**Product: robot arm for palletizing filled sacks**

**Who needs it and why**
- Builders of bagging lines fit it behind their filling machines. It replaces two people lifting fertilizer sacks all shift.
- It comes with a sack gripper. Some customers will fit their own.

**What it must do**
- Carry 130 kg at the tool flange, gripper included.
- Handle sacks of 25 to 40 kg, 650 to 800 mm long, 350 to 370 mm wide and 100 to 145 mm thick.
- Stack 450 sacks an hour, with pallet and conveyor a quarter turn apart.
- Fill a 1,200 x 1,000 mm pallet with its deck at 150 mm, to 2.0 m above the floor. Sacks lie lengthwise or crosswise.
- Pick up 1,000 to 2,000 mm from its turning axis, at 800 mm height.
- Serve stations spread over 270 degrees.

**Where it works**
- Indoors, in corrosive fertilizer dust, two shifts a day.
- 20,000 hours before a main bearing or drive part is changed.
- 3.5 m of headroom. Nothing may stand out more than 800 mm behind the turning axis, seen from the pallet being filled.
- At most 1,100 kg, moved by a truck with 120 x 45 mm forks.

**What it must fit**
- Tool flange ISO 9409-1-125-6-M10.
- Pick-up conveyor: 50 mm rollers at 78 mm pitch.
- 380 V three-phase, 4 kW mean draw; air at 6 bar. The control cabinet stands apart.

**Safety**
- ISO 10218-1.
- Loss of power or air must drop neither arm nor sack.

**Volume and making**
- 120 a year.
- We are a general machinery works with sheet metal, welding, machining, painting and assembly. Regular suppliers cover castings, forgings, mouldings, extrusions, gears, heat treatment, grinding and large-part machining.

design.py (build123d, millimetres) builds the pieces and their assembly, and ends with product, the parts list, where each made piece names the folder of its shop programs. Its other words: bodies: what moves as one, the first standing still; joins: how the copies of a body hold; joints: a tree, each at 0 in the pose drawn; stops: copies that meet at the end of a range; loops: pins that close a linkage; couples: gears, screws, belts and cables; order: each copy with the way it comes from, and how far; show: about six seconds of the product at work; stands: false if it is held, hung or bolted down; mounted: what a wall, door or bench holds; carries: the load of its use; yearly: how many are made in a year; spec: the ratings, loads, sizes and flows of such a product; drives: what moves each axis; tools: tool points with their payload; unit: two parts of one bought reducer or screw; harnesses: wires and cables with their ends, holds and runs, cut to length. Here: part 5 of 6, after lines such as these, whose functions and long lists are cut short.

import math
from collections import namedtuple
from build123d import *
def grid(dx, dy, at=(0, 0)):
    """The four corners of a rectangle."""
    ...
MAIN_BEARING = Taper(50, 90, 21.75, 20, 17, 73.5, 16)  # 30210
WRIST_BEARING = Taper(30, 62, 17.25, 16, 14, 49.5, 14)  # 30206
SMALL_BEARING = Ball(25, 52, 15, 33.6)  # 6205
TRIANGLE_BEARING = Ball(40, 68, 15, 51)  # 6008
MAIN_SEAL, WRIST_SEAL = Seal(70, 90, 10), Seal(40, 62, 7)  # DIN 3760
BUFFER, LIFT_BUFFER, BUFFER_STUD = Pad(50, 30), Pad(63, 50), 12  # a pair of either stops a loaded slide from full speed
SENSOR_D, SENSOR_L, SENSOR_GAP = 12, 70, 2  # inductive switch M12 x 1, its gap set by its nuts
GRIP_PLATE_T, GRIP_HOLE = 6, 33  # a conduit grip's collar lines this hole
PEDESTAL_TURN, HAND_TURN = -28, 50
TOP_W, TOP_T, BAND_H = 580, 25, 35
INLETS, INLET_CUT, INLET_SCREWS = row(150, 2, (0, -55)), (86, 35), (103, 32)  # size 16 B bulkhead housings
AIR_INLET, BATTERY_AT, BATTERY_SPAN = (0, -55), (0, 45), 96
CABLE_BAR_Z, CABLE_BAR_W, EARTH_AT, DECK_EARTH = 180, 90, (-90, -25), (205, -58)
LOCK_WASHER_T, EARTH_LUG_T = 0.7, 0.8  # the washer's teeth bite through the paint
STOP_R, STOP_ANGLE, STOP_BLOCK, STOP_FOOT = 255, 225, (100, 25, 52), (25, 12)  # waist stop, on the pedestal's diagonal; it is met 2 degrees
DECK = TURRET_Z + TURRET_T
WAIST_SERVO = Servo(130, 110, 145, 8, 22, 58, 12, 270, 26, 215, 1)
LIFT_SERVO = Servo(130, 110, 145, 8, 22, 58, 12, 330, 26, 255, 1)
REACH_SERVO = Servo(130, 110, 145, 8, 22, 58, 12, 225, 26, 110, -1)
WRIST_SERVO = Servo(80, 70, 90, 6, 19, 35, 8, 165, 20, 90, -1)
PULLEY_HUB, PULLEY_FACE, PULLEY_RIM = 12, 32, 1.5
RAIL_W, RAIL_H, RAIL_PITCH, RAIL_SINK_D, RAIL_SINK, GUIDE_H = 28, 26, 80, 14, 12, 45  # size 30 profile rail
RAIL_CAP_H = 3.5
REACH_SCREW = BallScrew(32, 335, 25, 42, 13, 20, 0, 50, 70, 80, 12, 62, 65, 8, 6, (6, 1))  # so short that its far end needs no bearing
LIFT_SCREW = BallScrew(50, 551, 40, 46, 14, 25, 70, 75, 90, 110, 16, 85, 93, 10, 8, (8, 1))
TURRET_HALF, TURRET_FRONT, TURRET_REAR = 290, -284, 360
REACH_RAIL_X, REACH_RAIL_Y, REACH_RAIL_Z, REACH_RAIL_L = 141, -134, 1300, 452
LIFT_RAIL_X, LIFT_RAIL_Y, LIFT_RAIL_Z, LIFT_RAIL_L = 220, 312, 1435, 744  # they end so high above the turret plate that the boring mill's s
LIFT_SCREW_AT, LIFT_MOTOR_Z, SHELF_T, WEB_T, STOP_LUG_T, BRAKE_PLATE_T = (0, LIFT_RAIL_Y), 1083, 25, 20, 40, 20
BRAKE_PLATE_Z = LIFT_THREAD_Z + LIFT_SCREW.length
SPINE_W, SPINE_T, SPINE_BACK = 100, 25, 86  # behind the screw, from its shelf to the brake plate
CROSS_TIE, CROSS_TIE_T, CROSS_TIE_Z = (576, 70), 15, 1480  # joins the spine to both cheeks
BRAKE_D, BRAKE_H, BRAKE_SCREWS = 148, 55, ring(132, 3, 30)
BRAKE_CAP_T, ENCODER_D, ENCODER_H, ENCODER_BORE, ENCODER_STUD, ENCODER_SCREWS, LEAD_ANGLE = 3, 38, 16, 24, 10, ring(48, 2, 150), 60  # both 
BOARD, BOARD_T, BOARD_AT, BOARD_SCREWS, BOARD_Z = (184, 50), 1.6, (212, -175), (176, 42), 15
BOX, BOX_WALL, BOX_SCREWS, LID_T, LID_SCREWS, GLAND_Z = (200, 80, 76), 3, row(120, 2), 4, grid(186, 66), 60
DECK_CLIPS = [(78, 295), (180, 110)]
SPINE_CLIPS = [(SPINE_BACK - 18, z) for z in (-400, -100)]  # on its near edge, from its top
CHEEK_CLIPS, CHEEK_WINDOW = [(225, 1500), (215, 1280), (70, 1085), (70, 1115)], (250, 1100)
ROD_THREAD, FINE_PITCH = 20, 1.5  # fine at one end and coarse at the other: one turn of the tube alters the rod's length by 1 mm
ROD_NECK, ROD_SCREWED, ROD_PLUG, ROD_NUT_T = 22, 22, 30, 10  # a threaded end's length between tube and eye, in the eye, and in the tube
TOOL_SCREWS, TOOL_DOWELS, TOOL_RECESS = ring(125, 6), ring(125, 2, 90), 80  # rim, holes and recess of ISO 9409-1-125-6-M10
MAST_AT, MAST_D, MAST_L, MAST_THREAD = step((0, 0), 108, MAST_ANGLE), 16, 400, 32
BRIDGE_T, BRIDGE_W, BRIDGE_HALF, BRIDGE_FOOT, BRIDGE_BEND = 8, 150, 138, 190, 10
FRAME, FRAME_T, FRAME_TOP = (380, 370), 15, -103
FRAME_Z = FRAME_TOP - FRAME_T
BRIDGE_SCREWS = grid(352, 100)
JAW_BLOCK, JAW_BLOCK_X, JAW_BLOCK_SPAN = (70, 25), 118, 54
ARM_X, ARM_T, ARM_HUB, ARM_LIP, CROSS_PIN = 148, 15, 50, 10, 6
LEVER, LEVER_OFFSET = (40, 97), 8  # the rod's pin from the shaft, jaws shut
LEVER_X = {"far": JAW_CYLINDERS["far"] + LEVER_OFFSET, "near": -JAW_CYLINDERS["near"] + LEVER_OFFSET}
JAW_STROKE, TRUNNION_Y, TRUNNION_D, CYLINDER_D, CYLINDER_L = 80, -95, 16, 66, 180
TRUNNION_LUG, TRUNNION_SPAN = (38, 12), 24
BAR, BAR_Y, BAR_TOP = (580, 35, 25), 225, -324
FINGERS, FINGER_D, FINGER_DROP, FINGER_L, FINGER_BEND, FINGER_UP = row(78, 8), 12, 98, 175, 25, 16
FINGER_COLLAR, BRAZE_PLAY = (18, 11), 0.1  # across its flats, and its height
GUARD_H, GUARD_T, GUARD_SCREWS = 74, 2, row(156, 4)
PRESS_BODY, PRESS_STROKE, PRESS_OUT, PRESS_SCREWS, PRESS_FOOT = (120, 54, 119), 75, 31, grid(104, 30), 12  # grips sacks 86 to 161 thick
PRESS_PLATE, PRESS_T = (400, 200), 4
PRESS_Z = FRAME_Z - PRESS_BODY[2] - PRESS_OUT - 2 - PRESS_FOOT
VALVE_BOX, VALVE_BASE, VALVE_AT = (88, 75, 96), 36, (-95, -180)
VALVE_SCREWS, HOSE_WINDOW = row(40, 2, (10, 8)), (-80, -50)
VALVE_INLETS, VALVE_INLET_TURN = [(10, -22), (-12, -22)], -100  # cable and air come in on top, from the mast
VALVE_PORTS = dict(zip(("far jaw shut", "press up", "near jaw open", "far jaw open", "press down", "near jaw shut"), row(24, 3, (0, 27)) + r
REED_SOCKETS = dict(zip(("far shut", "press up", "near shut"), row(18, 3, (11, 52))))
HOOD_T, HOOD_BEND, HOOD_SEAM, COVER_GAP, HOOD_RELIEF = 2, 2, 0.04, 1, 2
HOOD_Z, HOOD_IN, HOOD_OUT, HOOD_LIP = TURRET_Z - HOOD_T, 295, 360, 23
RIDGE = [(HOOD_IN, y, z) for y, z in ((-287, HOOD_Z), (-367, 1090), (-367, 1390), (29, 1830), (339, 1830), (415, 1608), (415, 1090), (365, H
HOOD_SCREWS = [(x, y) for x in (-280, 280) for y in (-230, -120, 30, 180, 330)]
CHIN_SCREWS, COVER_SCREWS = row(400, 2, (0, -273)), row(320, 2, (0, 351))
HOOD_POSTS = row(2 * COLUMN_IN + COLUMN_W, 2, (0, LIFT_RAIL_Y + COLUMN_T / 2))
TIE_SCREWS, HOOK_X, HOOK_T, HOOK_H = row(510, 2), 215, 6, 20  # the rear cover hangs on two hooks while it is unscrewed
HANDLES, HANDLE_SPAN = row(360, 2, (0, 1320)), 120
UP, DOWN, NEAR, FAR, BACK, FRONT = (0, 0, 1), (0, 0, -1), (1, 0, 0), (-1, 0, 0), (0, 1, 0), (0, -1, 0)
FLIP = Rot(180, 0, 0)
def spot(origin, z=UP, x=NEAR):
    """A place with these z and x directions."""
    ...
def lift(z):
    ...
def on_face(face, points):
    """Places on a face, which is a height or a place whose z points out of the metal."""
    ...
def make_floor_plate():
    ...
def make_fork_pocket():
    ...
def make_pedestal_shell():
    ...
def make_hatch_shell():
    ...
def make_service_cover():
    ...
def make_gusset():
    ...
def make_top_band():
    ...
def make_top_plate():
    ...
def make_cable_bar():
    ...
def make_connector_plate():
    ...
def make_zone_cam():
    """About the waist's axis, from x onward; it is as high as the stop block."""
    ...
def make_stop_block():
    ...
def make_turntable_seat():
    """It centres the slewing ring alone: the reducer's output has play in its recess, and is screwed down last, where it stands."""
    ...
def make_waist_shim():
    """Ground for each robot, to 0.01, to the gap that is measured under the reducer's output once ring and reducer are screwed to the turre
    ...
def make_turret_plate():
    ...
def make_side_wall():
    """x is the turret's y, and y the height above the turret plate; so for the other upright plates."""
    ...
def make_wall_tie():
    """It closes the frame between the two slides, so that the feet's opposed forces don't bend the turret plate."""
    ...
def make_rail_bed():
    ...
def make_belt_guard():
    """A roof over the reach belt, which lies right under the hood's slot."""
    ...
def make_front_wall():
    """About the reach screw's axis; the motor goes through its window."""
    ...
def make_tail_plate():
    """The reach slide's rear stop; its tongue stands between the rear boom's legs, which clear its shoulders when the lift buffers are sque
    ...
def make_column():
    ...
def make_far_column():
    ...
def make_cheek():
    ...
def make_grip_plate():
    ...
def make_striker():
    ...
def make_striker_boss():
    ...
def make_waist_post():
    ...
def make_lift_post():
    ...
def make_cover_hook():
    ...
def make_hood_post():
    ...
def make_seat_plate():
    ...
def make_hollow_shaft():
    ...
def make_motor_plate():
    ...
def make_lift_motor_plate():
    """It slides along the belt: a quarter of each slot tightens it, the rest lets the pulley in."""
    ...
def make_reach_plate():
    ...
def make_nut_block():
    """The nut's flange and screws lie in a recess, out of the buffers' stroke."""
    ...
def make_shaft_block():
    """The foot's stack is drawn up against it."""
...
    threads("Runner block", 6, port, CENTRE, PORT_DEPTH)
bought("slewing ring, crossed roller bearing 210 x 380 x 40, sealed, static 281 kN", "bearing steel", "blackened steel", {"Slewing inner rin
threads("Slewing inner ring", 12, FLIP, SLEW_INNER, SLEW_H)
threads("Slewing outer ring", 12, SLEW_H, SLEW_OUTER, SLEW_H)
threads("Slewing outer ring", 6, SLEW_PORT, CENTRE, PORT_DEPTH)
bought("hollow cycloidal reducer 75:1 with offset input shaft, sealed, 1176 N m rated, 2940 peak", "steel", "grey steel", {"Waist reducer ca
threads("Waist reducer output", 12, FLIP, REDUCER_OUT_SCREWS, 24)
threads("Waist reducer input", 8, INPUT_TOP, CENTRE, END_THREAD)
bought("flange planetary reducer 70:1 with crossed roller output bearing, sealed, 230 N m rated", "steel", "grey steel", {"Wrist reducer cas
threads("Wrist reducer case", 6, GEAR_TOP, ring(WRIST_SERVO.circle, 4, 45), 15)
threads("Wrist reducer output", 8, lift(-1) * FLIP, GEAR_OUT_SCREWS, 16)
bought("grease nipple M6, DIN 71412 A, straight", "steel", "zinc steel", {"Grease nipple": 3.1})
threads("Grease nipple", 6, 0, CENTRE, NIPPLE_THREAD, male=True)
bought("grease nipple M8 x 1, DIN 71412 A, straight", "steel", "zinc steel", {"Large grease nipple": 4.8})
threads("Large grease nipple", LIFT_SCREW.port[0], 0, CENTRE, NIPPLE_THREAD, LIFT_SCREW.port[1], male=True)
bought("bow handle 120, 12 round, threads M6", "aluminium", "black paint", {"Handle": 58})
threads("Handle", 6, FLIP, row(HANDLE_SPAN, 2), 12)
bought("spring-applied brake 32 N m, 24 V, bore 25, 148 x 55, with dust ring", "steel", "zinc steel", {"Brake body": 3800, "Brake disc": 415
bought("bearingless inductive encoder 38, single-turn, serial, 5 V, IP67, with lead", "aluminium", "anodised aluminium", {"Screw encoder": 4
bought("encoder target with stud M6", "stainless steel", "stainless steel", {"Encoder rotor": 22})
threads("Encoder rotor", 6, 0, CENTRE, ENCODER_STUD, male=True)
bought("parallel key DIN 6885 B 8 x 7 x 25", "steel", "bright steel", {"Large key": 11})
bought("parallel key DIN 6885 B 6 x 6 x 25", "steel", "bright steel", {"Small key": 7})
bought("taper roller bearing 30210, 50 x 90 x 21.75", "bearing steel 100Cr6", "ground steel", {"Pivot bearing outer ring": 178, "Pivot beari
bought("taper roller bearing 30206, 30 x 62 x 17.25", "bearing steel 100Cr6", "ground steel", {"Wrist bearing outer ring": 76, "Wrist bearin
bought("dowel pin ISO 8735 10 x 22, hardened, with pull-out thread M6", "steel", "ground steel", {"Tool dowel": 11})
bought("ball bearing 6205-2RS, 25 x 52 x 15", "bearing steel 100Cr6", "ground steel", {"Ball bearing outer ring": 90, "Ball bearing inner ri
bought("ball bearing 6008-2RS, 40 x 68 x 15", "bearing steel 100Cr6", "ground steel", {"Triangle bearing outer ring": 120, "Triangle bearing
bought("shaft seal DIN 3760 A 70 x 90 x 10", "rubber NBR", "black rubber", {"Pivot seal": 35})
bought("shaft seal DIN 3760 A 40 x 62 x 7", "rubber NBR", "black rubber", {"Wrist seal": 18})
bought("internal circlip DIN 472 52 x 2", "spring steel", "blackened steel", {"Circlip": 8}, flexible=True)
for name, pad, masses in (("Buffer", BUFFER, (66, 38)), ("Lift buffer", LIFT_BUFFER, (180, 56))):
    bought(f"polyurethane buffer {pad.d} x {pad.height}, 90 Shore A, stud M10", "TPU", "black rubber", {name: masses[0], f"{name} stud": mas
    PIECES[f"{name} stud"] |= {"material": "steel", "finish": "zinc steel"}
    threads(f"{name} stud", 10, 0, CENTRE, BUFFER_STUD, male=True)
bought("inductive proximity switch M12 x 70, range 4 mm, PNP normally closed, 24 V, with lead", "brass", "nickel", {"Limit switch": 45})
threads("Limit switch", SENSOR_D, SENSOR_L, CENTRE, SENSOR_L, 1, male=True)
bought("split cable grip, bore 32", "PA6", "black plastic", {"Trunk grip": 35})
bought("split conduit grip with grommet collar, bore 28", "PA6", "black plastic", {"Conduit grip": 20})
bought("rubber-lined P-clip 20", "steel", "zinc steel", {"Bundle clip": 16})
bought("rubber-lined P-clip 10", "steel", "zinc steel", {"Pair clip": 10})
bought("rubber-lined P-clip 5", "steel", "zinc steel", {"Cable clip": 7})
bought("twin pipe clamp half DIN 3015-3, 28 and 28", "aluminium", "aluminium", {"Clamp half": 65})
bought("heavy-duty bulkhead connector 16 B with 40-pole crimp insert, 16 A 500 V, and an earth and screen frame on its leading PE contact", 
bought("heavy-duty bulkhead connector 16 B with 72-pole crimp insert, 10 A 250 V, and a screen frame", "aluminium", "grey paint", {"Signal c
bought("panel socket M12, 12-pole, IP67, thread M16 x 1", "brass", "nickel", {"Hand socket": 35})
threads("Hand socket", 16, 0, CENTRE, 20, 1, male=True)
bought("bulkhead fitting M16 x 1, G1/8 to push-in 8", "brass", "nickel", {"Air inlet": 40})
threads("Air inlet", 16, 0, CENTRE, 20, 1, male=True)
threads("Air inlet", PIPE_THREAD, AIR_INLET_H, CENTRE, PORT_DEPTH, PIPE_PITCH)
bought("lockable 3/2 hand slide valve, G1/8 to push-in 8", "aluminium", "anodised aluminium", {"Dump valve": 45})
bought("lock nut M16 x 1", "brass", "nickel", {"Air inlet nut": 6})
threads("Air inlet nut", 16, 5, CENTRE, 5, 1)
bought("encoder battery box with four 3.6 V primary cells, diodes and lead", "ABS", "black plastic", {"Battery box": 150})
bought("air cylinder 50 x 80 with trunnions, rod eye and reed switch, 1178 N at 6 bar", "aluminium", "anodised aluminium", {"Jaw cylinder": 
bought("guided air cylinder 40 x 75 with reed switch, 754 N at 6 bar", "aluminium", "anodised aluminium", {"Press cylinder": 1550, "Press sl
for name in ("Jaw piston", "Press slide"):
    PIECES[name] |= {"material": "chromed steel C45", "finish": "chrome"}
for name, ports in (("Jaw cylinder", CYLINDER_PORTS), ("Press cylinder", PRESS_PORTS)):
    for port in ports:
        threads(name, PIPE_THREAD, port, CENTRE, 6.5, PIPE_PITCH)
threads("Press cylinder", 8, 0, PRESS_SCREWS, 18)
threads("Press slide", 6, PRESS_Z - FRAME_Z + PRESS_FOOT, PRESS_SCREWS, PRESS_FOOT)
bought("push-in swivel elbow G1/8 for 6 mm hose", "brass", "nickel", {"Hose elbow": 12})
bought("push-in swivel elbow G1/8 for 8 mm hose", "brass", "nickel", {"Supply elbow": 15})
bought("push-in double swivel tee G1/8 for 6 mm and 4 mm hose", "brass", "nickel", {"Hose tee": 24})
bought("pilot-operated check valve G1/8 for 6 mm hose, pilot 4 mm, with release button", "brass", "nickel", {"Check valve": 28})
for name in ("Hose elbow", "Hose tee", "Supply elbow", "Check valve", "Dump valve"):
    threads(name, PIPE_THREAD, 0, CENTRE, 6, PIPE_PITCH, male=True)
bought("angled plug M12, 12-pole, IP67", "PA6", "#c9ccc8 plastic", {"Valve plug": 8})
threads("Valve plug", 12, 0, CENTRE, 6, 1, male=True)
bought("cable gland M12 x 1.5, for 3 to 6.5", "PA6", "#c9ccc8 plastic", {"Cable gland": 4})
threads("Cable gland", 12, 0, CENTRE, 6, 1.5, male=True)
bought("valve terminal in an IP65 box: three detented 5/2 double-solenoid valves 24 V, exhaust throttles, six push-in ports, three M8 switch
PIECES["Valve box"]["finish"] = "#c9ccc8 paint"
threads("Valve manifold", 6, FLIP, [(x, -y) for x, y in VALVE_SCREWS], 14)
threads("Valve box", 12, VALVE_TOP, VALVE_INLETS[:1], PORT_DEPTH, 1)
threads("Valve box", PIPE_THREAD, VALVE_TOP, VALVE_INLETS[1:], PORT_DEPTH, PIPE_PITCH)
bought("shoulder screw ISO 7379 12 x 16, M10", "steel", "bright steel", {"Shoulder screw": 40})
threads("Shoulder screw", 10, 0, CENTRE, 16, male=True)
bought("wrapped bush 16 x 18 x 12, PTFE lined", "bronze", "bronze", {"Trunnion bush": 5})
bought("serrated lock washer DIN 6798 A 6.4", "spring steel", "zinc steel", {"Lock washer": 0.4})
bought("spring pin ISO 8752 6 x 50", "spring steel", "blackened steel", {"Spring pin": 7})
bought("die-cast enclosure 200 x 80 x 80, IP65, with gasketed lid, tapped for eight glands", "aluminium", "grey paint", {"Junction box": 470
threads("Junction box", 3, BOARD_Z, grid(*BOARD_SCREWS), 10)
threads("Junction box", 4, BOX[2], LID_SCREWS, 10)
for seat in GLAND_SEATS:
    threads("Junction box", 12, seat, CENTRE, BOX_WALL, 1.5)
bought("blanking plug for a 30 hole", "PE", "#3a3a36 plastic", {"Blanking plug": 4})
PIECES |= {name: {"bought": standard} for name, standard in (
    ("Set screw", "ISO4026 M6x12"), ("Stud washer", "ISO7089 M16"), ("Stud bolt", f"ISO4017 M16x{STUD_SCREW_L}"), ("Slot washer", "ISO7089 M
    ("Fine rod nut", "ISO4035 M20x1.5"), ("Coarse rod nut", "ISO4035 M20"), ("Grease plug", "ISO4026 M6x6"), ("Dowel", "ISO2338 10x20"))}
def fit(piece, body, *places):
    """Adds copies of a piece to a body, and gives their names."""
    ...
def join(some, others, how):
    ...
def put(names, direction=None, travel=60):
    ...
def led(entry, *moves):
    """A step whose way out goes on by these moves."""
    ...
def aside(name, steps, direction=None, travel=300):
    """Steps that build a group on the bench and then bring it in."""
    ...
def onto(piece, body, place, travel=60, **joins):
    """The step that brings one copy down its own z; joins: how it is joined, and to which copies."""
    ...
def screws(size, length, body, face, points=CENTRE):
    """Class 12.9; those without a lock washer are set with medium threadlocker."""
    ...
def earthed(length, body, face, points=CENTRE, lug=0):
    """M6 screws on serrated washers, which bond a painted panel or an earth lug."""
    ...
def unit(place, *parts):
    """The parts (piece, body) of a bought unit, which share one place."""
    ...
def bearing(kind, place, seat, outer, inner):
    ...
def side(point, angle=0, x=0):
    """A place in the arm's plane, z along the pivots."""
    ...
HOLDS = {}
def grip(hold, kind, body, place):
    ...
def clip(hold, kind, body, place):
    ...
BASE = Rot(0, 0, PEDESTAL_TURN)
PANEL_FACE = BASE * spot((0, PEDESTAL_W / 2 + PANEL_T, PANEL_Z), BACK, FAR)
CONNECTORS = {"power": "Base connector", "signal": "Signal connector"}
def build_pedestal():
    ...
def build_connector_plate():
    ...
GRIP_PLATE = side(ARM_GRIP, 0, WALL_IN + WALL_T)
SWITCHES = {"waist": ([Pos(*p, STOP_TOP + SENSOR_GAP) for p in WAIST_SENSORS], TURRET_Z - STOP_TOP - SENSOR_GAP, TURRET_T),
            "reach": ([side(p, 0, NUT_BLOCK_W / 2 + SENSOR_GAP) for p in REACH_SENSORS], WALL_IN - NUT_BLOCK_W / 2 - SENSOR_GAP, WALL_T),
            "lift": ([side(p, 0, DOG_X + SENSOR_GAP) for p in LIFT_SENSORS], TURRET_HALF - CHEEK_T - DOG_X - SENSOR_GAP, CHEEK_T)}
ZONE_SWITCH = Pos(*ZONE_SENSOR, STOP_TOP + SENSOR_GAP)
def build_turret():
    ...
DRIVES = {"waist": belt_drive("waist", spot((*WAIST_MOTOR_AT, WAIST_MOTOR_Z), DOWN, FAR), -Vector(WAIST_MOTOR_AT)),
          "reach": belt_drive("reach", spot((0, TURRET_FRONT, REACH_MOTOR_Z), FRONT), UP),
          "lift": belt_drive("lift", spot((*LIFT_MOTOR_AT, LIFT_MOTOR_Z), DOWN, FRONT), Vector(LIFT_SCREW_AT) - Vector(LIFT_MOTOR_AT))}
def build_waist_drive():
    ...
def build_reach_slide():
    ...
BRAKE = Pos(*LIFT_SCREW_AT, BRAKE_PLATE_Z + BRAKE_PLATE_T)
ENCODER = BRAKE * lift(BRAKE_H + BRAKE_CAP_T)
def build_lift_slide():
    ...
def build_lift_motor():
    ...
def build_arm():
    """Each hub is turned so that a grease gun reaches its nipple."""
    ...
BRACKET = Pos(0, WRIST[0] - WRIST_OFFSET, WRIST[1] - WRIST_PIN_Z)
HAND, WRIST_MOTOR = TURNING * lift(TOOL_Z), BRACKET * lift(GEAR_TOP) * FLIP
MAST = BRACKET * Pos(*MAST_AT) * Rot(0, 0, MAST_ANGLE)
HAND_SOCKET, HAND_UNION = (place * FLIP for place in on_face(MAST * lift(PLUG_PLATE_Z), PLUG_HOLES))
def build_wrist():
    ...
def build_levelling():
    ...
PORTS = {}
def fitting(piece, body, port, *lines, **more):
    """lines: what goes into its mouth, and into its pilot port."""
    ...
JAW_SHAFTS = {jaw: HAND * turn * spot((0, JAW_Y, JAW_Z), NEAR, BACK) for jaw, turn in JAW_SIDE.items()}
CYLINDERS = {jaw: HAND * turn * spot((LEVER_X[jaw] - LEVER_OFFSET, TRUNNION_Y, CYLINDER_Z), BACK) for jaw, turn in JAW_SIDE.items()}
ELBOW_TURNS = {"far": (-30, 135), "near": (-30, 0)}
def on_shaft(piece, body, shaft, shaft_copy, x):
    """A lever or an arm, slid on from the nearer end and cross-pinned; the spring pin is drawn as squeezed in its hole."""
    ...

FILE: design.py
def build_jaw(jaw):
    body, frame, shaft, cylinder = f"{jaw} jaw", HAND * JAW_SIDE[jaw], JAW_SHAFTS[jaw], CYLINDERS[jaw]
    shaft_copy, bar = fit("Jaw shaft", body, shaft), frame * Pos(0, BAR_Y, BAR_TOP)
    steps = [put(shaft_copy), *on_shaft("Jaw lever", body, shaft, shaft_copy, LEVER_X[jaw])]
    for end, x in ((shaft, ARM_X), (shaft * Rot(0, 180, 0), -ARM_X - ARM_T)):
        block, face = fit("Jaw block", "hand", end * lift(JAW_BLOCK_X)), end * lift(JAW_BLOCK_X + JAW_BLOCK[1])
        steps += [*aside(block[0].lower(), [put(block), bearing("Ball", face * lift(-SMALL_BEARING.width), block, "hand", body)], way(end), 60), onto("Jaw spacer", body, face), *on_shaft("Swing arm", body, shaft, shaft_copy, x)]
    steps += [put(fit("Finger bar", body, bar), DOWN), screws(8, 40, body, bar * lift(-BAR[2]) * FLIP, BAR_SCREWS)]
    for place in on_face(bar, FINGERS):
        finger = fit("Finger", body, place)  # its collar is brazed on with nickel in the vacuum furnace that hardens it
        steps += aside(finger[0].lower(), [put(finger), onto("Finger collar", body, place * lift(-BAR[2] - FINGER_COLLAR[1]), braze=finger)], DOWN, 60)
    steps += [put(fit("Finger nut", body, *on_face(bar, FINGERS)), UP, 20), onto("Side guard", body, bar * GUARD_FACE), screws(6, 12, body, bar * GUARD_FACE * lift(GUARD_T), GUARD_SCREWS)]
    drive = [put(unit(cylinder, ("Jaw cylinder", f"{jaw} cylinder"), ("Jaw piston", f"{jaw} piston")))]
    for turn in (0, 180):
        place = cylinder * Rot(0, turn, 0) * spot((LUG_SPAN / 2 - TRUNNION_LUG[1] / 2, 0, 0), NEAR, UP)
        lug = fit("Trunnion lug", "hand", place)
        drive += aside(lug[0].lower(), [put(lug), onto("Trunnion bush", "hand", place, press=lug)], way(place), 30)
    front, rear = (cylinder * port * Rot(0, 0, turn) for port, turn in zip(CYLINDER_PORTS, ELBOW_TURNS[jaw]))
    drive += [fitting("Hose tee", f"{jaw} cylinder", front, f"{jaw} jaw open", f"{jaw} jaw branch"), fitting("Check valve", f"{jaw} cylinder", rear, f"{jaw} jaw shut", f"{jaw} jaw pilot")]
    return [*aside(f"{jaw} cylinder", drive, UP, 150), screws(6, 30, "hand", frame * lift(FRAME_Z) * FLIP, grid(LUG_SPAN, TRUNNION_SPAN, (LEVER_X[jaw] - LEVER_OFFSET, -TRUNNION_Y))),
            *aside(body, steps, way(frame, BACK)), screws(8, 20, "hand", frame * lift(FRAME_TOP - 9), JAW_BLOCK_SCREWS[4:]),
            onto("Shoulder screw", body, shaft * Pos(*LEVER, LEVER_X[jaw]) * FLIP, 33)]


PRESS, VALVES = HAND * lift(FRAME_Z), HAND * Pos(*VALVE_AT, FRAME_TOP)


def build_gripper():
    sole, (plug, supply) = HAND * lift(PRESS_Z - PRESS_T), (place * Rot(0, 0, VALVE_INLET_TURN) for place in on_face(VALVES * lift(VALVE_TOP), VALVE_INLETS))
    steps = [put(fit("Gripper frame", "hand", PRESS)), put(unit(PRESS, ("Press cylinder", "hand"), ("Press slide", "press")), DOWN), screws(8, 30, "hand", HAND * lift(FRAME_TOP), PRESS_SCREWS),
             *[fitting("Hose elbow", "hand", PRESS * port * Rot(0, 0, 180), f"press {move}") for move, port in zip(("down", "up"), PRESS_PORTS)],
             *[entry for pair in zip(build_jaw("near"), build_jaw("far")) for entry in pair],
             put(unit(VALVES, ("Valve manifold", "hand"), ("Valve box", "hand")), UP), screws(6, 25, "hand", VALVES * lift(-FRAME_T) * FLIP, [(x, -y) for x, y in VALVE_SCREWS]),
             fitting("Valve plug", "hand", plug, "valves", on="Valve box-1", by="M12 12", drawn="Valve plug-1"), fitting("Supply elbow", "hand", supply, "supply")]
    return [put(fit("Bridge", "hand", HAND), DOWN), screws(10, 20, "hand", HAND * lift(-BRIDGE_T) * FLIP, TOOL_SCREWS), *aside("gripper", steps, DOWN), screws(8, 25, "hand", PRESS * FLIP, BRIDGE_SCREWS),
            put(fit("Press plate", "press", sole), way(HAND, NEAR), 500), screws(6, 12, "press", sole * FLIP, PRESS_SCREWS)]


BOX_PLACE = Pos(*BOARD_AT, DECK) * Rot(0, 0, -90)
EARTHS = {"pedestal": BASE * lift(CABLE_BAR_Z) * FLIP * Pos(*EARTH_AT), "turret": Pos(*DECK_EARTH, DECK) * Rot(0, 0, -90)}


def build_wiring_holds():
    return [*grip("frame", "arm", "turret", GRIP_PLATE * lift(GRIP_PLATE_T) * Rot(0, 0, 90)), *[entry for k, p in enumerate(DECK_CLIPS) for entry in clip(f"deck{k + 1}", "pair", "turret", Pos(*p, DECK))],
            *[entry for k, p in enumerate(CHEEK_CLIPS) for entry in clip(f"cheek{k + 1}", "lead", "turret", side(p, 90 * (k // 2), TURRET_HALF))],
            *[entry for k, p in enumerate(SPINE_CLIPS) for entry in clip(f"spine{k + 1}", "pair", "turret", Pos(*LIFT_SCREW_AT, BRAKE_PLATE_Z) * side(p, 0, SPINE_W / 2))],
            *[entry for body, place in EARTHS.items() for entry in earthed(10, body, place, lug=EARTH_LUG_T)]]


def build_junction_box():
    body, seats = "turret", [BOX_PLACE * seat for seat in GLAND_SEATS]
    box, glands = fit("Junction box", body, BOX_PLACE), fit("Cable gland", body, *seats)
    HOLDS.update({f"gland{k}": {"by": gland, "at": at(seat, 0, 0, 6), "along": way(seat)} for k, (gland, seat) in enumerate(zip(glands, seats), 1)})
    return [*aside("junction box", [put(box), put(glands, NEAR, 20)], NEAR, 150), screws(6, 12, body, BOX_PLACE * lift(BOX_WALL), BOX_SCREWS),
            onto("Junction board", body, BOX_PLACE * lift(BOARD_Z), BOX[2]), screws(3, 6, body, BOX_PLACE * lift(BOARD_Z + BOARD_T), grid(*BOARD_SCREWS)),
            onto("Junction lid", body, BOX_PLACE * lift(BOX[2]), 20), screws(4, 12, body, BOX_PLACE * lift(BOX[2] + LID_T), LID_SCREWS)]


def lip_screws(points, out):
    """Screws under the hood's lip, brought in from its edge."""
    washers, bolts = earthed(12, "turret", lift(HOOD_Z) * FLIP, [(x, -y) for x, y in points])
    return [led(entry, [TOP_W / 2 * v for v in out]) for entry in (washers, bolts)]


def build_hood():
    body = "turret"
    front, near, far, cover = (fit(piece, body, Location()) for piece in ("Hood front", "Hood near side", "Hood far side", "Rear cover"))
    join(near + far, front, "weld")  # TIG, ground flush
    handled = [put(cover), put(fit("Handle", body, *on_face(COVER_FACE, HANDLES)), BACK), screws(6, 12, body, COVER_FACE * lift(-HOOD_T) * Rot(0, 180, 0), HANDLE_SCREWS)]
    return [*aside("hood", [put(front), put(near, NEAR), put(far, FAR)], FRONT, 750), *lip_screws(HOOD_SCREWS[:5], FAR), *lip_screws(HOOD_SCREWS[5:], NEAR), *lip_screws(CHIN_SCREWS, FRONT),
            screws(8, 16, body, RIDGE[3][2], HOOD_POSTS), *aside("rear cover", handled, BACK, 200), screws(8, 16, body, COVER_FACE * Pos(0, CROSS_TIE_Z), TIE_SCREWS), *lip_screws(COVER_SCREWS, BACK)]


ORDER = [entry for build in (build_pedestal, build_turret, build_waist_drive, build_reach_slide, build_lift_slide, build_arm, build_lift_motor, build_wrist, build_levelling, build_gripper, build_wiring_holds,
                             build_junction_box, build_connector_plate, build_hood) for entry in build()]


# ======== Wiring; the control cabinet stands apart, and its two cables end at the base connectors
# Rails, all from the cabinet:
#   400 V 3~ from four servo drivers: waist 6.5 A, lift 10 A, reach 4.5 A, wrist 1.8 A (three times that at peak); the emergency stop or a limit switch trips their safe torque off, and opens their contactor
#   24 V, 4 A from the brake relays, off with the drives: four motor brakes and the lift screw's brake
#   24 V, 1 A from the control supply: six limit switches and the zone switch through the junction board, and the hand's valves and reed switches
#   5 V, 0.15 A from each driver to its encoder, backed by 3.6 V from the battery box; the lift's driver also feeds the encoder on its screw
#   protective earth from the power connector's leading PE contact, whose frame has a terminal for each motor, the pedestal and the turret;
#     each cable's screen is clamped to its base connector's frame, and to its plug's shell
#   air at 6 bar through the dump valve to the valve terminal; without current its valves stay as they are, and without air the check valves keep the jaws shut
def socket(copy, plug, place, **more):
    return {"on": copy, "by": plug, "at": at(place), "out": way(place), **more}


def tie(copy, place):
    return {"tie": copy, "at": at(place), "along": way(place)}


def cable(kind, d, start, end, first_pin, cores, pins=()):
    """cores: (net, colour, amps), on pins counted up from first_pin at the start; at the end they lie on pins, or are counted from 1."""
    return {"kind": kind, "d": d, "from": start, "to": end, "cores": [[net, str(first_pin + k), str(pins[k] if pins else k + 1), colour, amps] for k, (net, colour, amps) in enumerate(cores)]}


def lead(name, kind, d, start, end, *via, cores=(), pins=(), holds=()):
    """A harness of one cable or hose."""
    return {"name": name, "after": "Junction board-1", "ends": {"a": start, "b": end}, "holds": {hold: HOLDS[hold] for hold in holds}, "runs": [["a", *via, "b"]],
            "cables": [cable(kind, d, "a", "b", 1, cores, pins) if cores else {"kind": kind, "d": d, "from": "a", "to": "b"}]}


MOTOR_CABLES = {"waist": (1.5, 10, 6.5), "lift": (2.5, 11.6, 10), "reach": (0.75, 8.1, 4.5), "wrist": (0.75, 8.1, 1.8)}  # mm2, diameter, amps
MOTOR_PINS = [("U", "1", "brown"), ("V", "2", "black"), ("W", "6", "grey"), ("brake +", "4", "red"), ("brake -", "5", "white")]  # of the 5 + PE power insert
REED_PINS = 1, 3, 4  # supply, 0 V and signal of a 3-pole M8 socket, IEC 61076-2-104
HAND_CORES = [("+24V hand", "brown", 0.1), ("0V hand", "blue", 0.4), ("open near", "white", 0.1), ("shut near", "black", 0.1), ("open far", "green", 0.1), ("shut far", "violet", 0.1),
              ("raise press", "yellow", 0.1), ("lower press", "orange", 0.1), ("near shut", "grey", 0.01), ("far shut", "pink", 0.01), ("press up", "red", 0.01)]
CONDUIT, HOSE, PILOT_HOSE = "grey conduit 21", ("black PU hose 6x4", 6), ("black PU hose 4x2.5", 4)
HAND_CABLE, SUPPLY_HOSE = ("12x0.14 robot cable", 5.8), {"kind": "black PU hose 8x5", "d": 8}
BOARD_TAIL = 73  # from a gland to its plug


def encoder_cores(name):
    return [(f"{name} 5V", "red", 0.15), (f"{name} 0V", "blue", 0.15), (f"{name} D+", "green", 0.02), (f"{name} D-", "yellow", 0.02)]


def trunk():
    inward = PANEL_FACE * lift(-12) * Rot(0, 180, 0)
    ends = {name: socket("Connector plate-1", "heavy-duty", PANEL_FACE * Pos(*p, -12) * FLIP, drawn=f"{piece}-1", fitted_in_place=True, amps=amps, keyed="unlike inserts")
            for (name, piece), p, amps in zip(CONNECTORS.items(), INLETS, (16, 10))}
    ends |= {"air": socket("Air inlet-2", "fitting", inward * Pos(*AIR_INLET, 8)), "battery": socket("Battery box-1", "lead", PANEL_FACE * Pos(*BATTERY_AT) * FLIP),
             "brake": socket("Brake body-1", "lead", BRAKE * Rot(0, 0, LEAD_ANGLE) * spot((BRAKE_D / 2, 0, 35), NEAR, UP)),
             "screw encoder": socket("Screw encoder-1", "lead", ENCODER * Rot(0, 0, LEAD_ANGLE) * spot((ENCODER_D / 2, 0, ENCODER_H / 2), NEAR, UP)),
             "board": {"board": "Junction board-1", "ref": "J7", "fitted_in_place": True}, "hand air": PORTS["hand air"],
             "hand": socket("Plug plate-1", "M12 12", HAND_SOCKET * lift(AIR_INLET_H), drawn="Hand socket-1", fitted_in_place=True)}
    cables = [cable("2x0.5 robot cable", 5, "power", "brake", 21, [("screw brake +", "brown", 1.7), ("screw brake -", "blue", 1.7)]),
              cable(*HAND_CABLE, "signal", "hand", 25, HAND_CORES),
              cable("6x0.14 robot cable", 4.8, "signal", "board", 36, [("+24V", "brown", 0.1), ("GND", "blue", 0.1), *[(net.upper(), colour, 0.01) for net, colour in zip([*reversed(SWITCHES), "zone"], ("black", "white", "grey", "pink"))]]),
              cable("4x0.14 screened twisted-pair robot cable", 4.6, "signal", "screw encoder", 42, encoder_cores("screw")),
              SUPPLY_HOSE | {"from": "air", "to": "hand air"}]
    for k, (axis, (section, d, amps)) in enumerate(MOTOR_CABLES.items()):
        servo, face = SERVOS[axis.title()][0], DRIVES[axis].motor if axis in DRIVES else WRIST_MOTOR
        for use, mouth in zip(("motor", "encoder"), servo_sockets(servo)):
            ends[f"{axis} {use}"] = socket(f"{axis.title()} motor-1", "M23 6" if axis in DRIVES else "M17 6", face * spot(mouth, (0, 0, servo.facing)), keyed="power and signal inserts")
        cores = [[f"{axis} {net}", str(5 * k + n), pin, colour, 0.6 if "brake" in net else amps] for n, (net, pin, colour) in enumerate(MOTOR_PINS, 1)] + [["PE", f"PE{k + 1}", "PE", "green-yellow", 0]]
        cables += [{"kind": f"6x{section} screened robot cable 600 V", "d": d, "from": "power", "to": f"{axis} motor", "cores": cores},
                   cable("6x0.25 screened twisted-pair robot cable", 6.1, "signal", f"{axis} encoder", 6 * k + 1, [*encoder_cores(axis), ("BAT+", "pink", 0.01), ("BAT-", "grey", 0.01)])]
    ends |= {f"{body} earth": socket(f"Lock washer-{k}", "ring M6", place * spot((0, 0, LOCK_WASHER_T), FRONT), row=way(place)) for k, (body, place) in enumerate(EARTHS.items(), 1)}
    ends["lift motor"]["after"] = "Lift motor-1"
    runs = [{"via": ["power", 350, "bottom"], "cover": "ties"}, {"via": ["signal", 350, "bottom"], "cover": "ties"}, ["air", 335, "bottom"], ["power", 345, "pedestal earth"],
            ["top", 330, [60, -18, 1170], [140, -20, 1070], "turret earth"],
            {"via": ["battery", 195, at(inward, -40, 0, 50), "signal"], "cover": "sleeve"}, {"via": ["bottom", 962, "top"], "cover": "braid"},
            ["top", 325, [-110, 0, 1200], "waist motor"], ["top", 330, [-110, -14, 1205], "waist encoder"],
            ["top", 480, [-130, 12, 1185], [-272, 80, 1195], "lift motor"], ["top", 415, [-130, 18, 1203], [-265, 70, 1215], "lift encoder"],
            ["top", 155, "reach motor"], ["top", 155, "reach encoder"], ["top", 445, [60, -35, 1175], [170, -45, 1125], [275, -60, 1085], [300, -88, 1068], "gland7", BOARD_TAIL, "board"],
            {"via": ["top", 345, [70, 0, 1140], [145, -5, 1065], [185, 50, 1030], "deck2", 228, "deck1", 312, [85, 355, 1050], [75, 382, 1140], "spine1", 302, "spine2"], "cover": "ties"},
            ["spine2", 190, [57, 410, 1650], [55, 410, 1700], "brake"], ["spine2", 285, [62, 414, 1650], [60, 416, 1720], [42, 385, 1756], "screw encoder"],
            {"via": ["top", 205, [75, -5, 1190], "frame"], "cover": "ties"},
            {"via": ["frame", 385, [305, -25, 1270], "carriage", 560, "lower1", 478, "lower2", 790, [215, -525, 2395], "upper1", 582, "upper2"], "cover": CONDUIT},
            {"via": ["upper2", 315, "bracket"], "cover": "spiral"},
            ["bracket", 340, at(BRACKET, 115, -55, 290), at(BRACKET, 50, -45, 365), "wrist motor"], ["bracket", 275, at(BRACKET, 100, -50, 280), at(BRACKET, 55, -50, 335), "wrist encoder"],
            ["bracket", 150, at(BRACKET, 104, -45, 190), "hand air"], ["bracket", 265, at(BRACKET, 116, -50, 190), at(BRACKET, 105, -115, 135), at(BRACKET, 70, -130, 120), "hand"]]
    holds = {name: HOLDS[name] for run in runs for name in (run["via"] if isinstance(run, dict) else run) if isinstance(name, str) and name in HOLDS}
    return {"name": "Trunk", "after": "Junction board-1", "ends": ends, "holds": holds, "runs": runs, "cables": cables,
            "wires": [["PE", f"power.PE{k}", f"{body} earth.1", "2.5 mm2 green-yellow"] for k, body in enumerate(EARTHS, len(MOTOR_CABLES) + 1)]
            + [[net, f"battery.{2 * k + n}", f"signal.{6 * k + 4 + n}", f"AWG24 {colour}", 0.01] for k in range(len(MOTOR_CABLES)) for n, net, colour in ((1, "BAT+", "red"), (2, "BAT-", "black"))]}


def wrist_loop():
    """The part that flexes with every sack; it unplugs at the mast and at the valve box, so that it or the gripper is changed alone."""
    plug, supply, mouth = PORTS["valves"], PORTS["supply"], lift(-20) * FLIP
    ends = {"mast": socket("Hand socket-1", "M12 12", HAND_SOCKET * mouth), "union": socket("Air inlet-1", "fitting", HAND_UNION * mouth), "valves": plug, "supply": supply}
    holds = {f"mast{k}": tie("Mast-1", MAST * Pos(MAST_D / 2 + 6.5, 0, z)) for k, z in ((1, 300), (2, 365))}
    holds["fork"] = {"at": [round((a + b) / 2 + 80 * out, 1) for a, b, out in zip(plug["at"], supply["at"], supply["out"])], "along": supply["out"]}
    runs = [["mast", 71, "mast1"], ["union", 112, "mast1"], ["fork", 84, "valves"], ["fork", 82, "supply"],
            {"via": ["mast1", 65.5, "mast2", 920, at(BRACKET, 60, -200, 480), at(BRACKET, 115, -340, 250), at(BRACKET, 135, -330, 60), "fork"], "cover": "spiral"}]
    return {"name": "Wrist loop", "after": "Junction board-1", "ends": ends, "holds": holds, "runs": runs,
            "cables": [cable(*HAND_CABLE, "mast", "valves", 1, HAND_CORES), SUPPLY_HOSE | {"from": "union", "to": "supply"}]}


def switch_leads():
    """An axis's first switch feeds its second, so that either of them, or a broken lead, drops the signal."""
    ways = {1: (205, [248, -62, 1085], [285, -125, 1090]), 2: (335, [245, 25, 1095], [285, -100, 1098], [296, -160, 1080]), 3: (270, [245, -228, 1200], [292, -205, 1100]),
            4: (440, [215, 25, 1220], [222, 15, 1140], [280, -150, 1110], [297, -200, 1085]), 5: (162, [330, 230, 1570], "cheek1", 222, "cheek2", 285, [298, 190, 1150], "cheek3", 345, [300, -130, 1085], [298, -215, 1070]),
            6: (215, [345, 215, 1170], [315, 150, 1140], "cheek4", 375, [300, -130, 1105], [300, -232, 1078]), 8: (240, [215, -25, 1088], [283, -105, 1085])}
    switches = [(f"{axis.title()} switch {n + 1}", tip, *("VS", f"{axis.upper()}_LINK", axis.upper())[n:n + 2]) for axis, (tips, _, _) in SWITCHES.items() for n, tip in enumerate(tips)]
    leads = []
    for k, ((name, tip, feed, out), (plug, via)) in enumerate(zip([*switches, ("Zone switch", ZONE_SWITCH, "VS", "ZONE")], ways.items()), 1):
        via = *via, f"gland{plug}", BOARD_TAIL
        leads.append(lead(name, "3x0.25 cable", 4.3, socket(f"Limit switch-{k}", "lead", tip * lift(SENSOR_L)), {"board": "Junction board-1", "ref": f"J{plug}", "keyed": "coding keys", "fitted_in_place": True}, *via,
                          cores=[(feed, "brown", 0.03), ("GND", "blue", 0.02), (out, "black", 0.02)], holds=[v for v in via if isinstance(v, str)]))
    return leads


def hand_leads():
    """The air that opens a jaw also lifts its check valve, through a pilot hose from the tee on the opening port."""
    hoses = {"far jaw open": (265, [(42, -85, -18), (-25, -92, -18), (-62, -92, -62)]), "far jaw shut": (155, [(-40, -115, -20), (-66, -108, -50)]), "near jaw open": (375, [(22, 66, -22), (-50, 58, -22), (-112, -20, -62)]),
             "near jaw shut": (480, [(-40, 165, -18), (-115, 60, -70)]), "press down": (185, [(-80, -62, -110)]), "press up": (260, [(-100, -55, -110)])}
    pilots = {"far": (195, [(55, -35, 15), (20, -57, -12), (-25, -57, -35)]), "near": (180, [(55, -35, 15), (58, -52, -35), (47, -55, -70)])}
    reeds = {"far shut": ("Jaw cylinder-2", CYLINDERS["far"] * spot((-28, 0, 35), FAR, UP), 100, []), "press up": ("Press cylinder-1", PRESS * spot((-PRESS_BODY[0] / 2, -18, -35), FAR, UP), 165, [(-92, -44, -110)]),
             "near shut": ("Jaw cylinder-1", CYLINDERS["near"] * spot((28, 0, 35), NEAR, UP), 318, [(10, 57, -35), (-95, 20, -30)])}
    return [*[lead(f"Hose {name}", *HOSE, PORTS[name], socket("Valve manifold-1", "fitting", VALVES * PORT_FACE * Pos(*VALVE_PORTS[name])), length, *[at(HAND, *p) for p in via]) for name, (length, via) in hoses.items()],
            *[lead(f"Hose {jaw} jaw pilot", *PILOT_HOSE, PORTS[f"{jaw} jaw branch"], PORTS[f"{jaw} jaw pilot"], length, *[at(CYLINDERS[jaw], *p) for p in via]) for jaw, (length, via) in pilots.items()],
            *[lead(f"Reed {net}", "3x0.14 robot cable", 3.2, socket(copy, "lead", place), socket("Valve box-1", "M8 3", VALVES * SOCKET_FACE * Pos(*REED_SOCKETS[net]), keyed="labels"), length, *[at(HAND, *p) for p in via],
                   cores=[("+24V hand", "brown", 0.02), ("0V hand", "blue", 0.01), (net, "black", 0.01)], pins=REED_PINS) for net, (copy, place, length, via) in reeds.items()]]


HARNESSES = [trunk(), wrist_loop(), *switch_leads(), *hand_leads()]


def copies(name, piece):
    return [place * piece for place in PLACES[name]]


if __name__ == "__main__":
    assembly = Compound(children=[
        *copies("Floor plate", make_floor_plate()),  # Floor plate
        *copies("Fork pocket", make_fork_pocket()),  # Fork pocket
        *copies("Top plate", make_top_plate()),  # Top plate
        *copies("Hatch shell", make_hatch_shell()),  # Hatch shell
        *copies("Pedestal shell", make_pedestal_shell()),  # Pedestal shell
        *copies("Cable bar", make_cable_bar()),  # Cable bar
        *copies("Top band", make_top_band()),  # Top band
        *copies("Gusset", make_gusset()),  # Gusset
        *copies("Stop block", make_stop_block()),  # Stop block
        *copies("Zone cam", make_zone_cam()),  # Zone cam
        *copies("Turret plate", make_turret_plate()),  # Turret plate
        *copies("Side wall", make_side_wall()),  # Side wall
        *copies("Front wall", make_front_wall()),  # Front wall
        *copies("Tail plate", make_tail_plate()),  # Tail plate
        *copies("Rail bed", make_rail_bed()),  # Rail bed
        *copies("Column", make_column()),  # Column
        *copies("Far column", make_far_column()),  # Far column
        *copies("Wall tie", make_wall_tie()),  # Wall tie
        *copies("Cheek", make_cheek()),  # Cheek
        *copies("Grip plate", make_grip_plate()),  # Grip plate
        *copies("Shelf web", make_shelf_web()),  # Shelf web
        *copies("Stop lug", make_stop_lug()),  # Stop lug
        *copies("Spine", make_spine()),  # Spine
        *copies("Cross tie", make_cross_tie()),  # Cross tie
        *copies("Cover hook", make_cover_hook()),  # Cover hook
        *copies("Striker boss", make_striker_boss()),  # Striker boss
        *copies("Turntable seat", make_turntable_seat()),  # Turntable seat
        *copies("Waist shim", make_waist_shim()),  # Waist shim
        *copies("Striker", make_striker()),  # Striker
        *copies("Waist post", make_waist_post()),  # Waist post
        *copies("Motor plate", make_motor_plate()),  # Motor plate
        *copies("Seat plate", make_seat_plate()),  # Seat plate
        *copies("Hollow shaft", make_hollow_shaft()),  # Hollow shaft
        *copies("Reach plate", make_reach_plate()),  # Reach plate
        *copies("Nut block", make_nut_block()),  # Nut block
        *copies("Belt guard", make_belt_guard()),  # Belt guard
        *copies("Shaft block", make_shaft_block()),  # Shaft block
        *copies("Sleeve block", make_sleeve_block()),  # Sleeve block
        *copies("Lift plate", make_lift_plate()),  # Lift plate
        *copies("Nut shelf", make_nut_shelf()),  # Nut shelf
        *copies("Pivot hub", make_pivot_hub()),  # Pivot hub
        *copies("Lift lug", make_lift_lug()),  # Lift lug
        *copies("Distance sleeve", make_distance_sleeve()),  # Distance sleeve
        *copies("Seal ring", make_seal_ring()),  # Seal ring
        *copies("Screw shelf", make_screw_shelf()),  # Screw shelf
        *copies("Brake plate", make_brake_plate()),  # Brake plate
        *copies("Brake cap", make_brake_cap()),  # Brake cap
        *copies("End washer", make_end_washer()),  # End washer
        *copies("Lift post", make_lift_post()),  # Lift post
        *copies("Lift motor plate", make_lift_motor_plate()),  # Lift motor plate

        *copies("Link bar", make_link_bar()),  # Link bar
        *copies("Front boom face", make_front_boom_face()),  # Front boom face
        *copies("Front boom side", make_front_boom_side()),  # Front boom side
        *copies("Foot bulkhead", make_foot_bulkhead()),  # Foot bulkhead
        *copies("Front bulkhead", make_front_bulkhead()),  # Front bulkhead
        *copies("Fork ear", make_fork_ear()),  # Fork ear
        *copies("Locating ear", make_locating_ear()),  # Locating ear
        *copies("Fork web", make_fork_web()),  # Fork web
        *copies("Foot ear", make_foot_ear()),  # Foot ear
        *copies("Foot shim", make_foot_shim()),  # Foot shim
        *copies("Foot shaft", make_foot_shaft()),  # Foot shaft
        *copies("Pivot cap", make_pivot_cap()),  # Pivot cap
        *copies("Locating cap", make_locating_cap()),  # Locating cap
        *copies("Ear sleeve", make_ear_sleeve()),  # Ear sleeve
        *copies("Foot sleeve", make_foot_sleeve()),  # Foot sleeve
        *copies("Rear boom face", make_rear_boom_face()),  # Rear boom face
        *copies("Rear boom side", make_rear_boom_side()),  # Rear boom side
        *copies("Rear bulkhead", make_rear_bulkhead()),  # Rear bulkhead
        *copies("Rear leg", make_rear_leg()),  # Rear leg
        *copies("Locating leg", make_locating_leg()),  # Locating leg
        *copies("Forearm side", make_forearm_side()),  # Forearm side
        *copies("Forearm back", make_forearm_back()),  # Forearm back
        *copies("Forearm belly", make_forearm_belly()),  # Forearm belly
        *copies("Wrist hub", make_wrist_hub()),  # Wrist hub
        *copies("Wrist sleeve", make_wrist_sleeve()),  # Wrist sleeve
        *copies("Pivot pin", make_pivot_pin()),  # Pivot pin
        *copies("Elbow shaft", make_elbow_shaft()),  # Elbow shaft
        *copies("Tool plate", make_tool_plate()),  # Tool plate
        *copies("Wrist bracket", make_wrist_bracket()),  # Wrist bracket
        *copies("Mast", make_mast()),  # Mast
        *copies("Plug plate", make_plug_plate()),  # Plug plate
        *copies("Mast ring", make_mast_ring()),  # Mast ring
        *copies("Wrist pin", make_wrist_pin()),  # Wrist pin
        *copies("Wrist cap", make_wrist_cap()),  # Wrist cap
        *copies("Wrist flange", make_wrist_flange()),  # Wrist flange
        *copies("Triangle", make_triangle()),  # Triangle
        *copies("Triangle hub", make_triangle_hub()),  # Triangle hub
        *copies("Triangle sleeve", make_triangle_sleeve()),  # Triangle sleeve
        *copies("Bearing retainer", make_bearing_retainer()),  # Bearing retainer
        *copies("Rod stud", make_rod_stud()),  # Rod stud
        *copies("Lower rod", make_lower_rod()),  # Lower rod
        *copies("Rod eye", make_rod_eye()),  # Rod eye
        *copies("Foot eye", make_foot_eye()),  # Foot eye
        *copies("Fine threaded end", make_threaded_end()),  # Fine threaded end
        *copies("Coarse threaded end", make_threaded_end()),  # Coarse threaded end
        *copies("Upper rod", make_upper_rod()),  # Upper rod
        *copies("Wrist eye", make_wrist_eye()),  # Wrist eye
        *copies("Rod post", make_rod_post()),  # Rod post
        *copies("Conduit tab", make_conduit_tab()),  # Conduit tab
        *copies("Elbow collar", make_elbow_collar()),  # Elbow collar
        *copies("Gripper frame", make_gripper_frame()),  # Gripper frame
        *copies("Jaw shaft", make_jaw_shaft()),  # Jaw shaft
        *copies("Jaw lever", make_jaw_lever()),  # Jaw lever
        *copies("Jaw block", make_jaw_block()),  # Jaw block
        *copies("Jaw spacer", make_jaw_spacer()),  # Jaw spacer
        *copies("Swing arm", make_swing_arm()),  # Swing arm
        *copies("Finger bar", make_finger_bar()),  # Finger bar
        *copies("Finger", make_finger()),  # Finger
        *copies("Finger collar", make_finger_collar()),  # Finger collar
        *copies("Side guard", make_side_guard()),  # Side guard
        *copies("Trunnion lug", make_trunnion_lug()),  # Trunnion lug
        *copies("Bridge", make_bridge()),  # Bridge
        *copies("Press plate", make_press_plate()),  # Press plate
        *copies("Junction board", make_junction_board()),  # Junction board
        *copies("Connector plate", make_connector_plate()),  # Connector plate
        *copies("Service cover", make_service_cover()),  # Service cover
        *copies("Hood front", make_hood_front()),  # Hood front
        *copies("Hood near side", make_hood_near_side()),  # Hood near side
        *copies("Hood far side", make_hood_far_side()),  # Hood far side
        *copies("Rear cover", make_rear_cover()),  # Rear cover
        *copies("Hood post", make_hood_post()),  # Hood post
        *copies("Buffer stud", make_buffer_stud(BUFFER)),  # Buffer stud
        *copies("Buffer", make_buffer(BUFFER)),  # Buffer
        *copies("Lift buffer stud", make_buffer_stud(LIFT_BUFFER)),  # Lift buffer stud
        *copies("Lift buffer", make_buffer(LIFT_BUFFER)),  # Lift buffer
        *copies("Waist reducer case", make_waist_reducer_case()),  # Waist reducer case
        *copies("Waist reducer output", make_waist_reducer_output()),  # Waist reducer output
        *copies("Waist reducer input", make_waist_reducer_input()),  # Waist reducer input
        *copies("Slewing outer ring", make_slewing_outer_ring()),  # Slewing outer ring
        *copies("Slewing inner ring", make_slewing_inner_ring()),  # Slewing inner ring
        *copies("Limit switch", make_ring(SENSOR_D, 0, SENSOR_L)),  # Limit switch
        *copies("Switch nut", make_nut(12, 18, 6)),  # Switch nut
        *copies("Waist pulley", make_pulley(*PULLEYS["Waist pulley"])),  # Waist pulley
        *copies("Set screw", make_set_screw(PULLEY_HUB)),  # Set screw
        *copies("Grease plug", make_set_screw(PLUG_L)),  # Grease plug
        *copies("Grease nipple", make_grease_nipple(6)),  # Grease nipple
        *copies("Large grease nipple", make_grease_nipple(LIFT_SCREW.port[0])),  # Large grease nipple
        *copies("Waist motor", make_servo(WAIST_SERVO)),  # Waist motor
        *copies("Waist rotor", make_rotor(WAIST_SERVO)),  # Waist rotor
        *copies("Motor pulley", make_pulley(*PULLEYS["Motor pulley"])),  # Motor pulley
        *copies("Waist belt", make_belt("waist")),  # Waist belt
        *copies("Slot washer", make_ring(16, 8.4, 1.6)),  # Slot washer
        *copies("Trunk grip", make_cable_grip("trunk")),  # Trunk grip
        *copies("Dowel", make_ring(10, 0, 20)),  # Dowel
        *copies("Tool dowel", make_tool_dowel()),  # Tool dowel
        *copies("Reach ball screw", make_ball_screw(REACH_SCREW)),  # Reach ball screw
        *copies("Ball bearing outer ring", make_outer_ring(SMALL_BEARING)),  # Ball bearing outer ring
        *copies("Ball bearing inner ring", make_inner_ring(SMALL_BEARING)),  # Ball bearing inner ring
        *copies("Reach rail", make_rail(REACH_RAIL_L)),  # Reach rail
        *copies("Runner block", make_runner_block()),  # Runner block
        *copies("Rail cap", make_ring(RAIL_SINK_D + 0.1, 0, RAIL_CAP_H)),  # Rail cap
        *copies("Reach ball nut", make_ball_nut(REACH_SCREW)),  # Reach ball nut
        *copies("Reach motor", make_servo(REACH_SERVO)),  # Reach motor
        *copies("Reach rotor", make_rotor(REACH_SERVO)),  # Reach rotor
        *copies("Reach support housing", make_reach_support_housing()),  # Reach support housing
        *copies("Reach support bearing", make_support_bearing(REACH_SCREW)),  # Reach support bearing
        *copies("Reach lock nut", make_nut(REACH_SCREW.journal, 36, REACH_SCREW.lock)),  # Reach lock nut
        *copies("Small key", make_key(REACH_SCREW.drive)),  # Small key
        *copies("Reach pulley", make_pulley(*PULLEYS["Reach pulley"])),  # Reach pulley
        *copies("Reach belt", make_belt("reach")),  # Reach belt
        *copies("Lift ball screw", make_ball_screw(LIFT_SCREW)),  # Lift ball screw
        *copies("Pivot bearing outer ring", make_cup(MAIN_BEARING)),  # Pivot bearing outer ring
        *copies("Pivot bearing inner ring", make_cone(MAIN_BEARING)),  # Pivot bearing inner ring
        *copies("Pivot seal", make_seal(MAIN_SEAL)),  # Pivot seal
        *copies("Lift ball nut", make_ball_nut(LIFT_SCREW)),  # Lift ball nut
        *copies("Lift support housing", make_lift_support_housing()),  # Lift support housing
        *copies("Lift support bearing", make_support_bearing(LIFT_SCREW)),  # Lift support bearing
        *copies("Lift lock nut", make_nut(LIFT_SCREW.journal, 55, LIFT_SCREW.lock)),  # Lift lock nut
        *copies("Large key", make_key(LIFT_SCREW.drive)),  # Large key
        *copies("Lift pulley", make_pulley(*PULLEYS["Lift pulley"])),  # Lift pulley
        *copies("Brake body", make_brake_body()),  # Brake body
        *copies("Brake disc", make_brake_disc()),  # Brake disc
        *copies("Screw encoder", make_screw_encoder()),  # Screw encoder
        *copies("Encoder rotor", make_encoder_rotor()),  # Encoder rotor
        *copies("Lift rail", make_rail(LIFT_RAIL_L)),  # Lift rail
        *copies("Wrist bearing outer ring", make_cup(WRIST_BEARING)),  # Wrist bearing outer ring
        *copies("Wrist bearing inner ring", make_cone(WRIST_BEARING)),  # Wrist bearing inner ring
        *copies("Wrist seal", make_seal(WRIST_SEAL)),  # Wrist seal
        *copies("Lift motor", make_servo(LIFT_SERVO)),  # Lift motor
        *copies("Lift rotor", make_rotor(LIFT_SERVO)),  # Lift rotor
        *copies("Lift belt", make_belt("lift")),  # Lift belt
        *copies("Wrist reducer case", make_wrist_reducer_case()),  # Wrist reducer case
        *copies("Wrist reducer sun", make_wrist_reducer_sun()),  # Wrist reducer sun
        *copies("Wrist reducer output", make_wrist_reducer_output()),  # Wrist reducer output
        *copies("Wrist motor", make_servo(WRIST_SERVO)),  # Wrist motor
        *copies("Wrist rotor", make_rotor(WRIST_SERVO)),  # Wrist rotor
        *copies("Mast nut", make_nut(MAST_D, 24, 8)),  # Mast nut
        *copies("Bundle clip", make_clip("wrist")),  # Bundle clip
        *copies("Triangle bearing outer ring", make_outer_ring(TRIANGLE_BEARING)),  # Triangle bearing outer ring
        *copies("Triangle bearing inner ring", make_inner_ring(TRIANGLE_BEARING)),  # Triangle bearing inner ring
        *copies("Circlip", make_circlip()),  # Circlip
        *copies("Fine rod nut", make_nut(ROD_THREAD, 30, ROD_NUT_T)),  # Fine rod nut
        *copies("Coarse rod nut", make_nut(ROD_THREAD, 30, ROD_NUT_T)),  # Coarse rod nut
        *copies("Clamp half", make_clamp_half()),  # Clamp half
        *copies("Clamp nut", make_nut(8, 13, 6.8)),  # Clamp nut
        *copies("Stud washer", make_ring(30, 17, 3)),  # Stud washer
        *copies("Conduit grip", make_cable_grip("arm")),  # Conduit grip
        *copies("Press cylinder", make_press_cylinder()),  # Press cylinder
        *copies("Press slide", make_press_slide()),  # Press slide
        *copies("Hose elbow", make_hose_elbow(6)),  # Hose elbow
        *copies("Supply elbow", make_hose_elbow(8)),  # Supply elbow
        *copies("Check valve", make_check_valve()),  # Check valve
        *copies("Cable gland", make_cable_gland()),  # Cable gland
        *copies("Valve plug", make_valve_plug()),  # Valve plug
        *copies("Hand socket", make_hand_socket()),  # Hand socket
        *copies("Hose tee", make_hose_tee()),  # Hose tee
        *copies("Junction box", make_junction_box()),  # Junction box
        *copies("Junction lid", make_junction_lid()),  # Junction lid
        *copies("Blanking plug", make_blanking_plug()),  # Blanking plug
        *copies("Spring pin", make_ring(CROSS_PIN, 3.6, ARM_HUB)),  # Spring pin
        *copies("Finger nut", make_nut(12, 18, 10.8)),  # Finger nut
        *copies("Jaw cylinder", make_jaw_cylinder()),  # Jaw cylinder
        *copies("Jaw piston", make_jaw_piston()),  # Jaw piston
        *copies("Trunnion bush", make_ring(TRUNNION_D + 2, TRUNNION_D, TRUNNION_LUG[1])),  # Trunnion bush
        *copies("Shoulder screw", make_shoulder_screw()),  # Shoulder screw
        *copies("Valve manifold", make_valve_manifold()),  # Valve manifold
        *copies("Valve box", make_valve_box()),  # Valve box
        *copies("Cable clip", make_clip("lead")),  # Cable clip
        *copies("Pair clip", make_clip("pair")),  # Pair clip
        *copies("Lock washer", make_ring(11, 6.4, LOCK_WASHER_T)),  # Lock washer
        *copies("Base connector", make_inlet()),  # Base connector
        *copies("Signal connector", make_inlet()),  # Signal connector
        *copies("Air inlet", make_air_inlet()),  # Air inlet
        *copies("Air inlet nut", make_nut(16, 19, 5)),  # Air inlet nut
        *copies("Battery box", make_battery_box()),  # Battery box
        *copies("Dump valve", make_dump_valve()),  # Dump valve
        *copies("Handle", make_handle()),  # Handle
        *copies("Stud bolt", make_stud_bolt()),  # Stud bolt
        *copies("Screw M3x6", make_screw(3, 6)),  # Screw M3x6
        *copies("Screw M4x8", make_screw(4, 8)),  # Screw M4x8
        *copies("Screw M4x12", make_screw(4, 12)),  # Screw M4x12
        *copies("Screw M5x10", make_screw(5, 10)),  # Screw M5x10
        *copies("Screw M5x12", make_screw(5, 12)),  # Screw M5x12
        *copies("Screw M5x30", make_screw(5, 30)),  # Screw M5x30
        *copies("Screw M6x10", make_screw(6, 10)),  # Screw M6x10
        *copies("Screw M6x12", make_screw(6, 12)),  # Screw M6x12
        *copies("Screw M6x20", make_screw(6, 20)),  # Screw M6x20
        *copies("Screw M6x25", make_screw(6, 25)),  # Screw M6x25
        *copies("Screw M6x30", make_screw(6, 30)),  # Screw M6x30
        *copies("Screw M6x70", make_screw(6, 70)),  # Screw M6x70
        *copies("Screw M8x16", make_screw(8, 16)),  # Screw M8x16
        *copies("Screw M8x20", make_screw(8, 20)),  # Screw M8x20
        *copies("Screw M8x25", make_screw(8, 25)),  # Screw M8x25
        *copies("Screw M8x30", make_screw(8, 30)),  # Screw M8x30
        *copies("Screw M8x40", make_screw(8, 40)),  # Screw M8x40
        *copies("Screw M8x50", make_screw(8, 50)),  # Screw M8x50
        *copies("Screw M8x60", make_screw(8, 60)),  # Screw M8x60
        *copies("Screw M8x120", make_screw(8, 120)),  # Screw M8x120
        *copies("Screw M8x130", make_screw(8, 130)),  # Screw M8x130
        *copies("Screw M10x20", make_screw(10, 20)),  # Screw M10x20
        *copies("Screw M10x30", make_screw(10, 30)),  # Screw M10x30
        *copies("Screw M10x40", make_screw(10, 40)),  # Screw M10x40
        *copies("Screw M12x30", make_screw(12, 30)),  # Screw M12x30
        *copies("Screw M12x35", make_screw(12, 35)),  # Screw M12x35
        *copies("Screw M12x40", make_screw(12, 40)),  # Screw M12x40
        *copies("Screw M12x45", make_screw(12, 45)),  # Screw M12x45
        *copies("Screw M12x65", make_screw(12, 65)),  # Screw M12x65
        *copies("Screw M12x80", make_screw(12, 80)),  # Screw M12x80
        *copies("Screw M16x50", make_screw(16, 50)),  # Screw M16x50
        *copies("Screw M16x55", make_screw(16, 55)),  # Screw M16x55
        *copies("Screw M16x65", make_screw(16, 65)),  # Screw M16x65
    ])


def joint(name, kind, on, moves, place, travel=None):
    return {"name": name, "type": kind, "on": on, "moves": moves, "at": at(place), "axis": way(place)} | ({"range": list(travel)} if travel else {})


def loop(one, other, place):
    return {"between": [one, other], "at": at(place), "axis": way(place)}


WAIST_MIDDLE, PRESS_RANGE = PEDESTAL_TURN + STOP_ANGLE - 180, (PRESS_OUT - PRESS_STROKE, PRESS_OUT)
product = {
    "name": "Bag palletizing robot",
    "yearly": 120,
    "pieces": PIECES,
    "bodies": BODIES,
    "joins": JOINS,
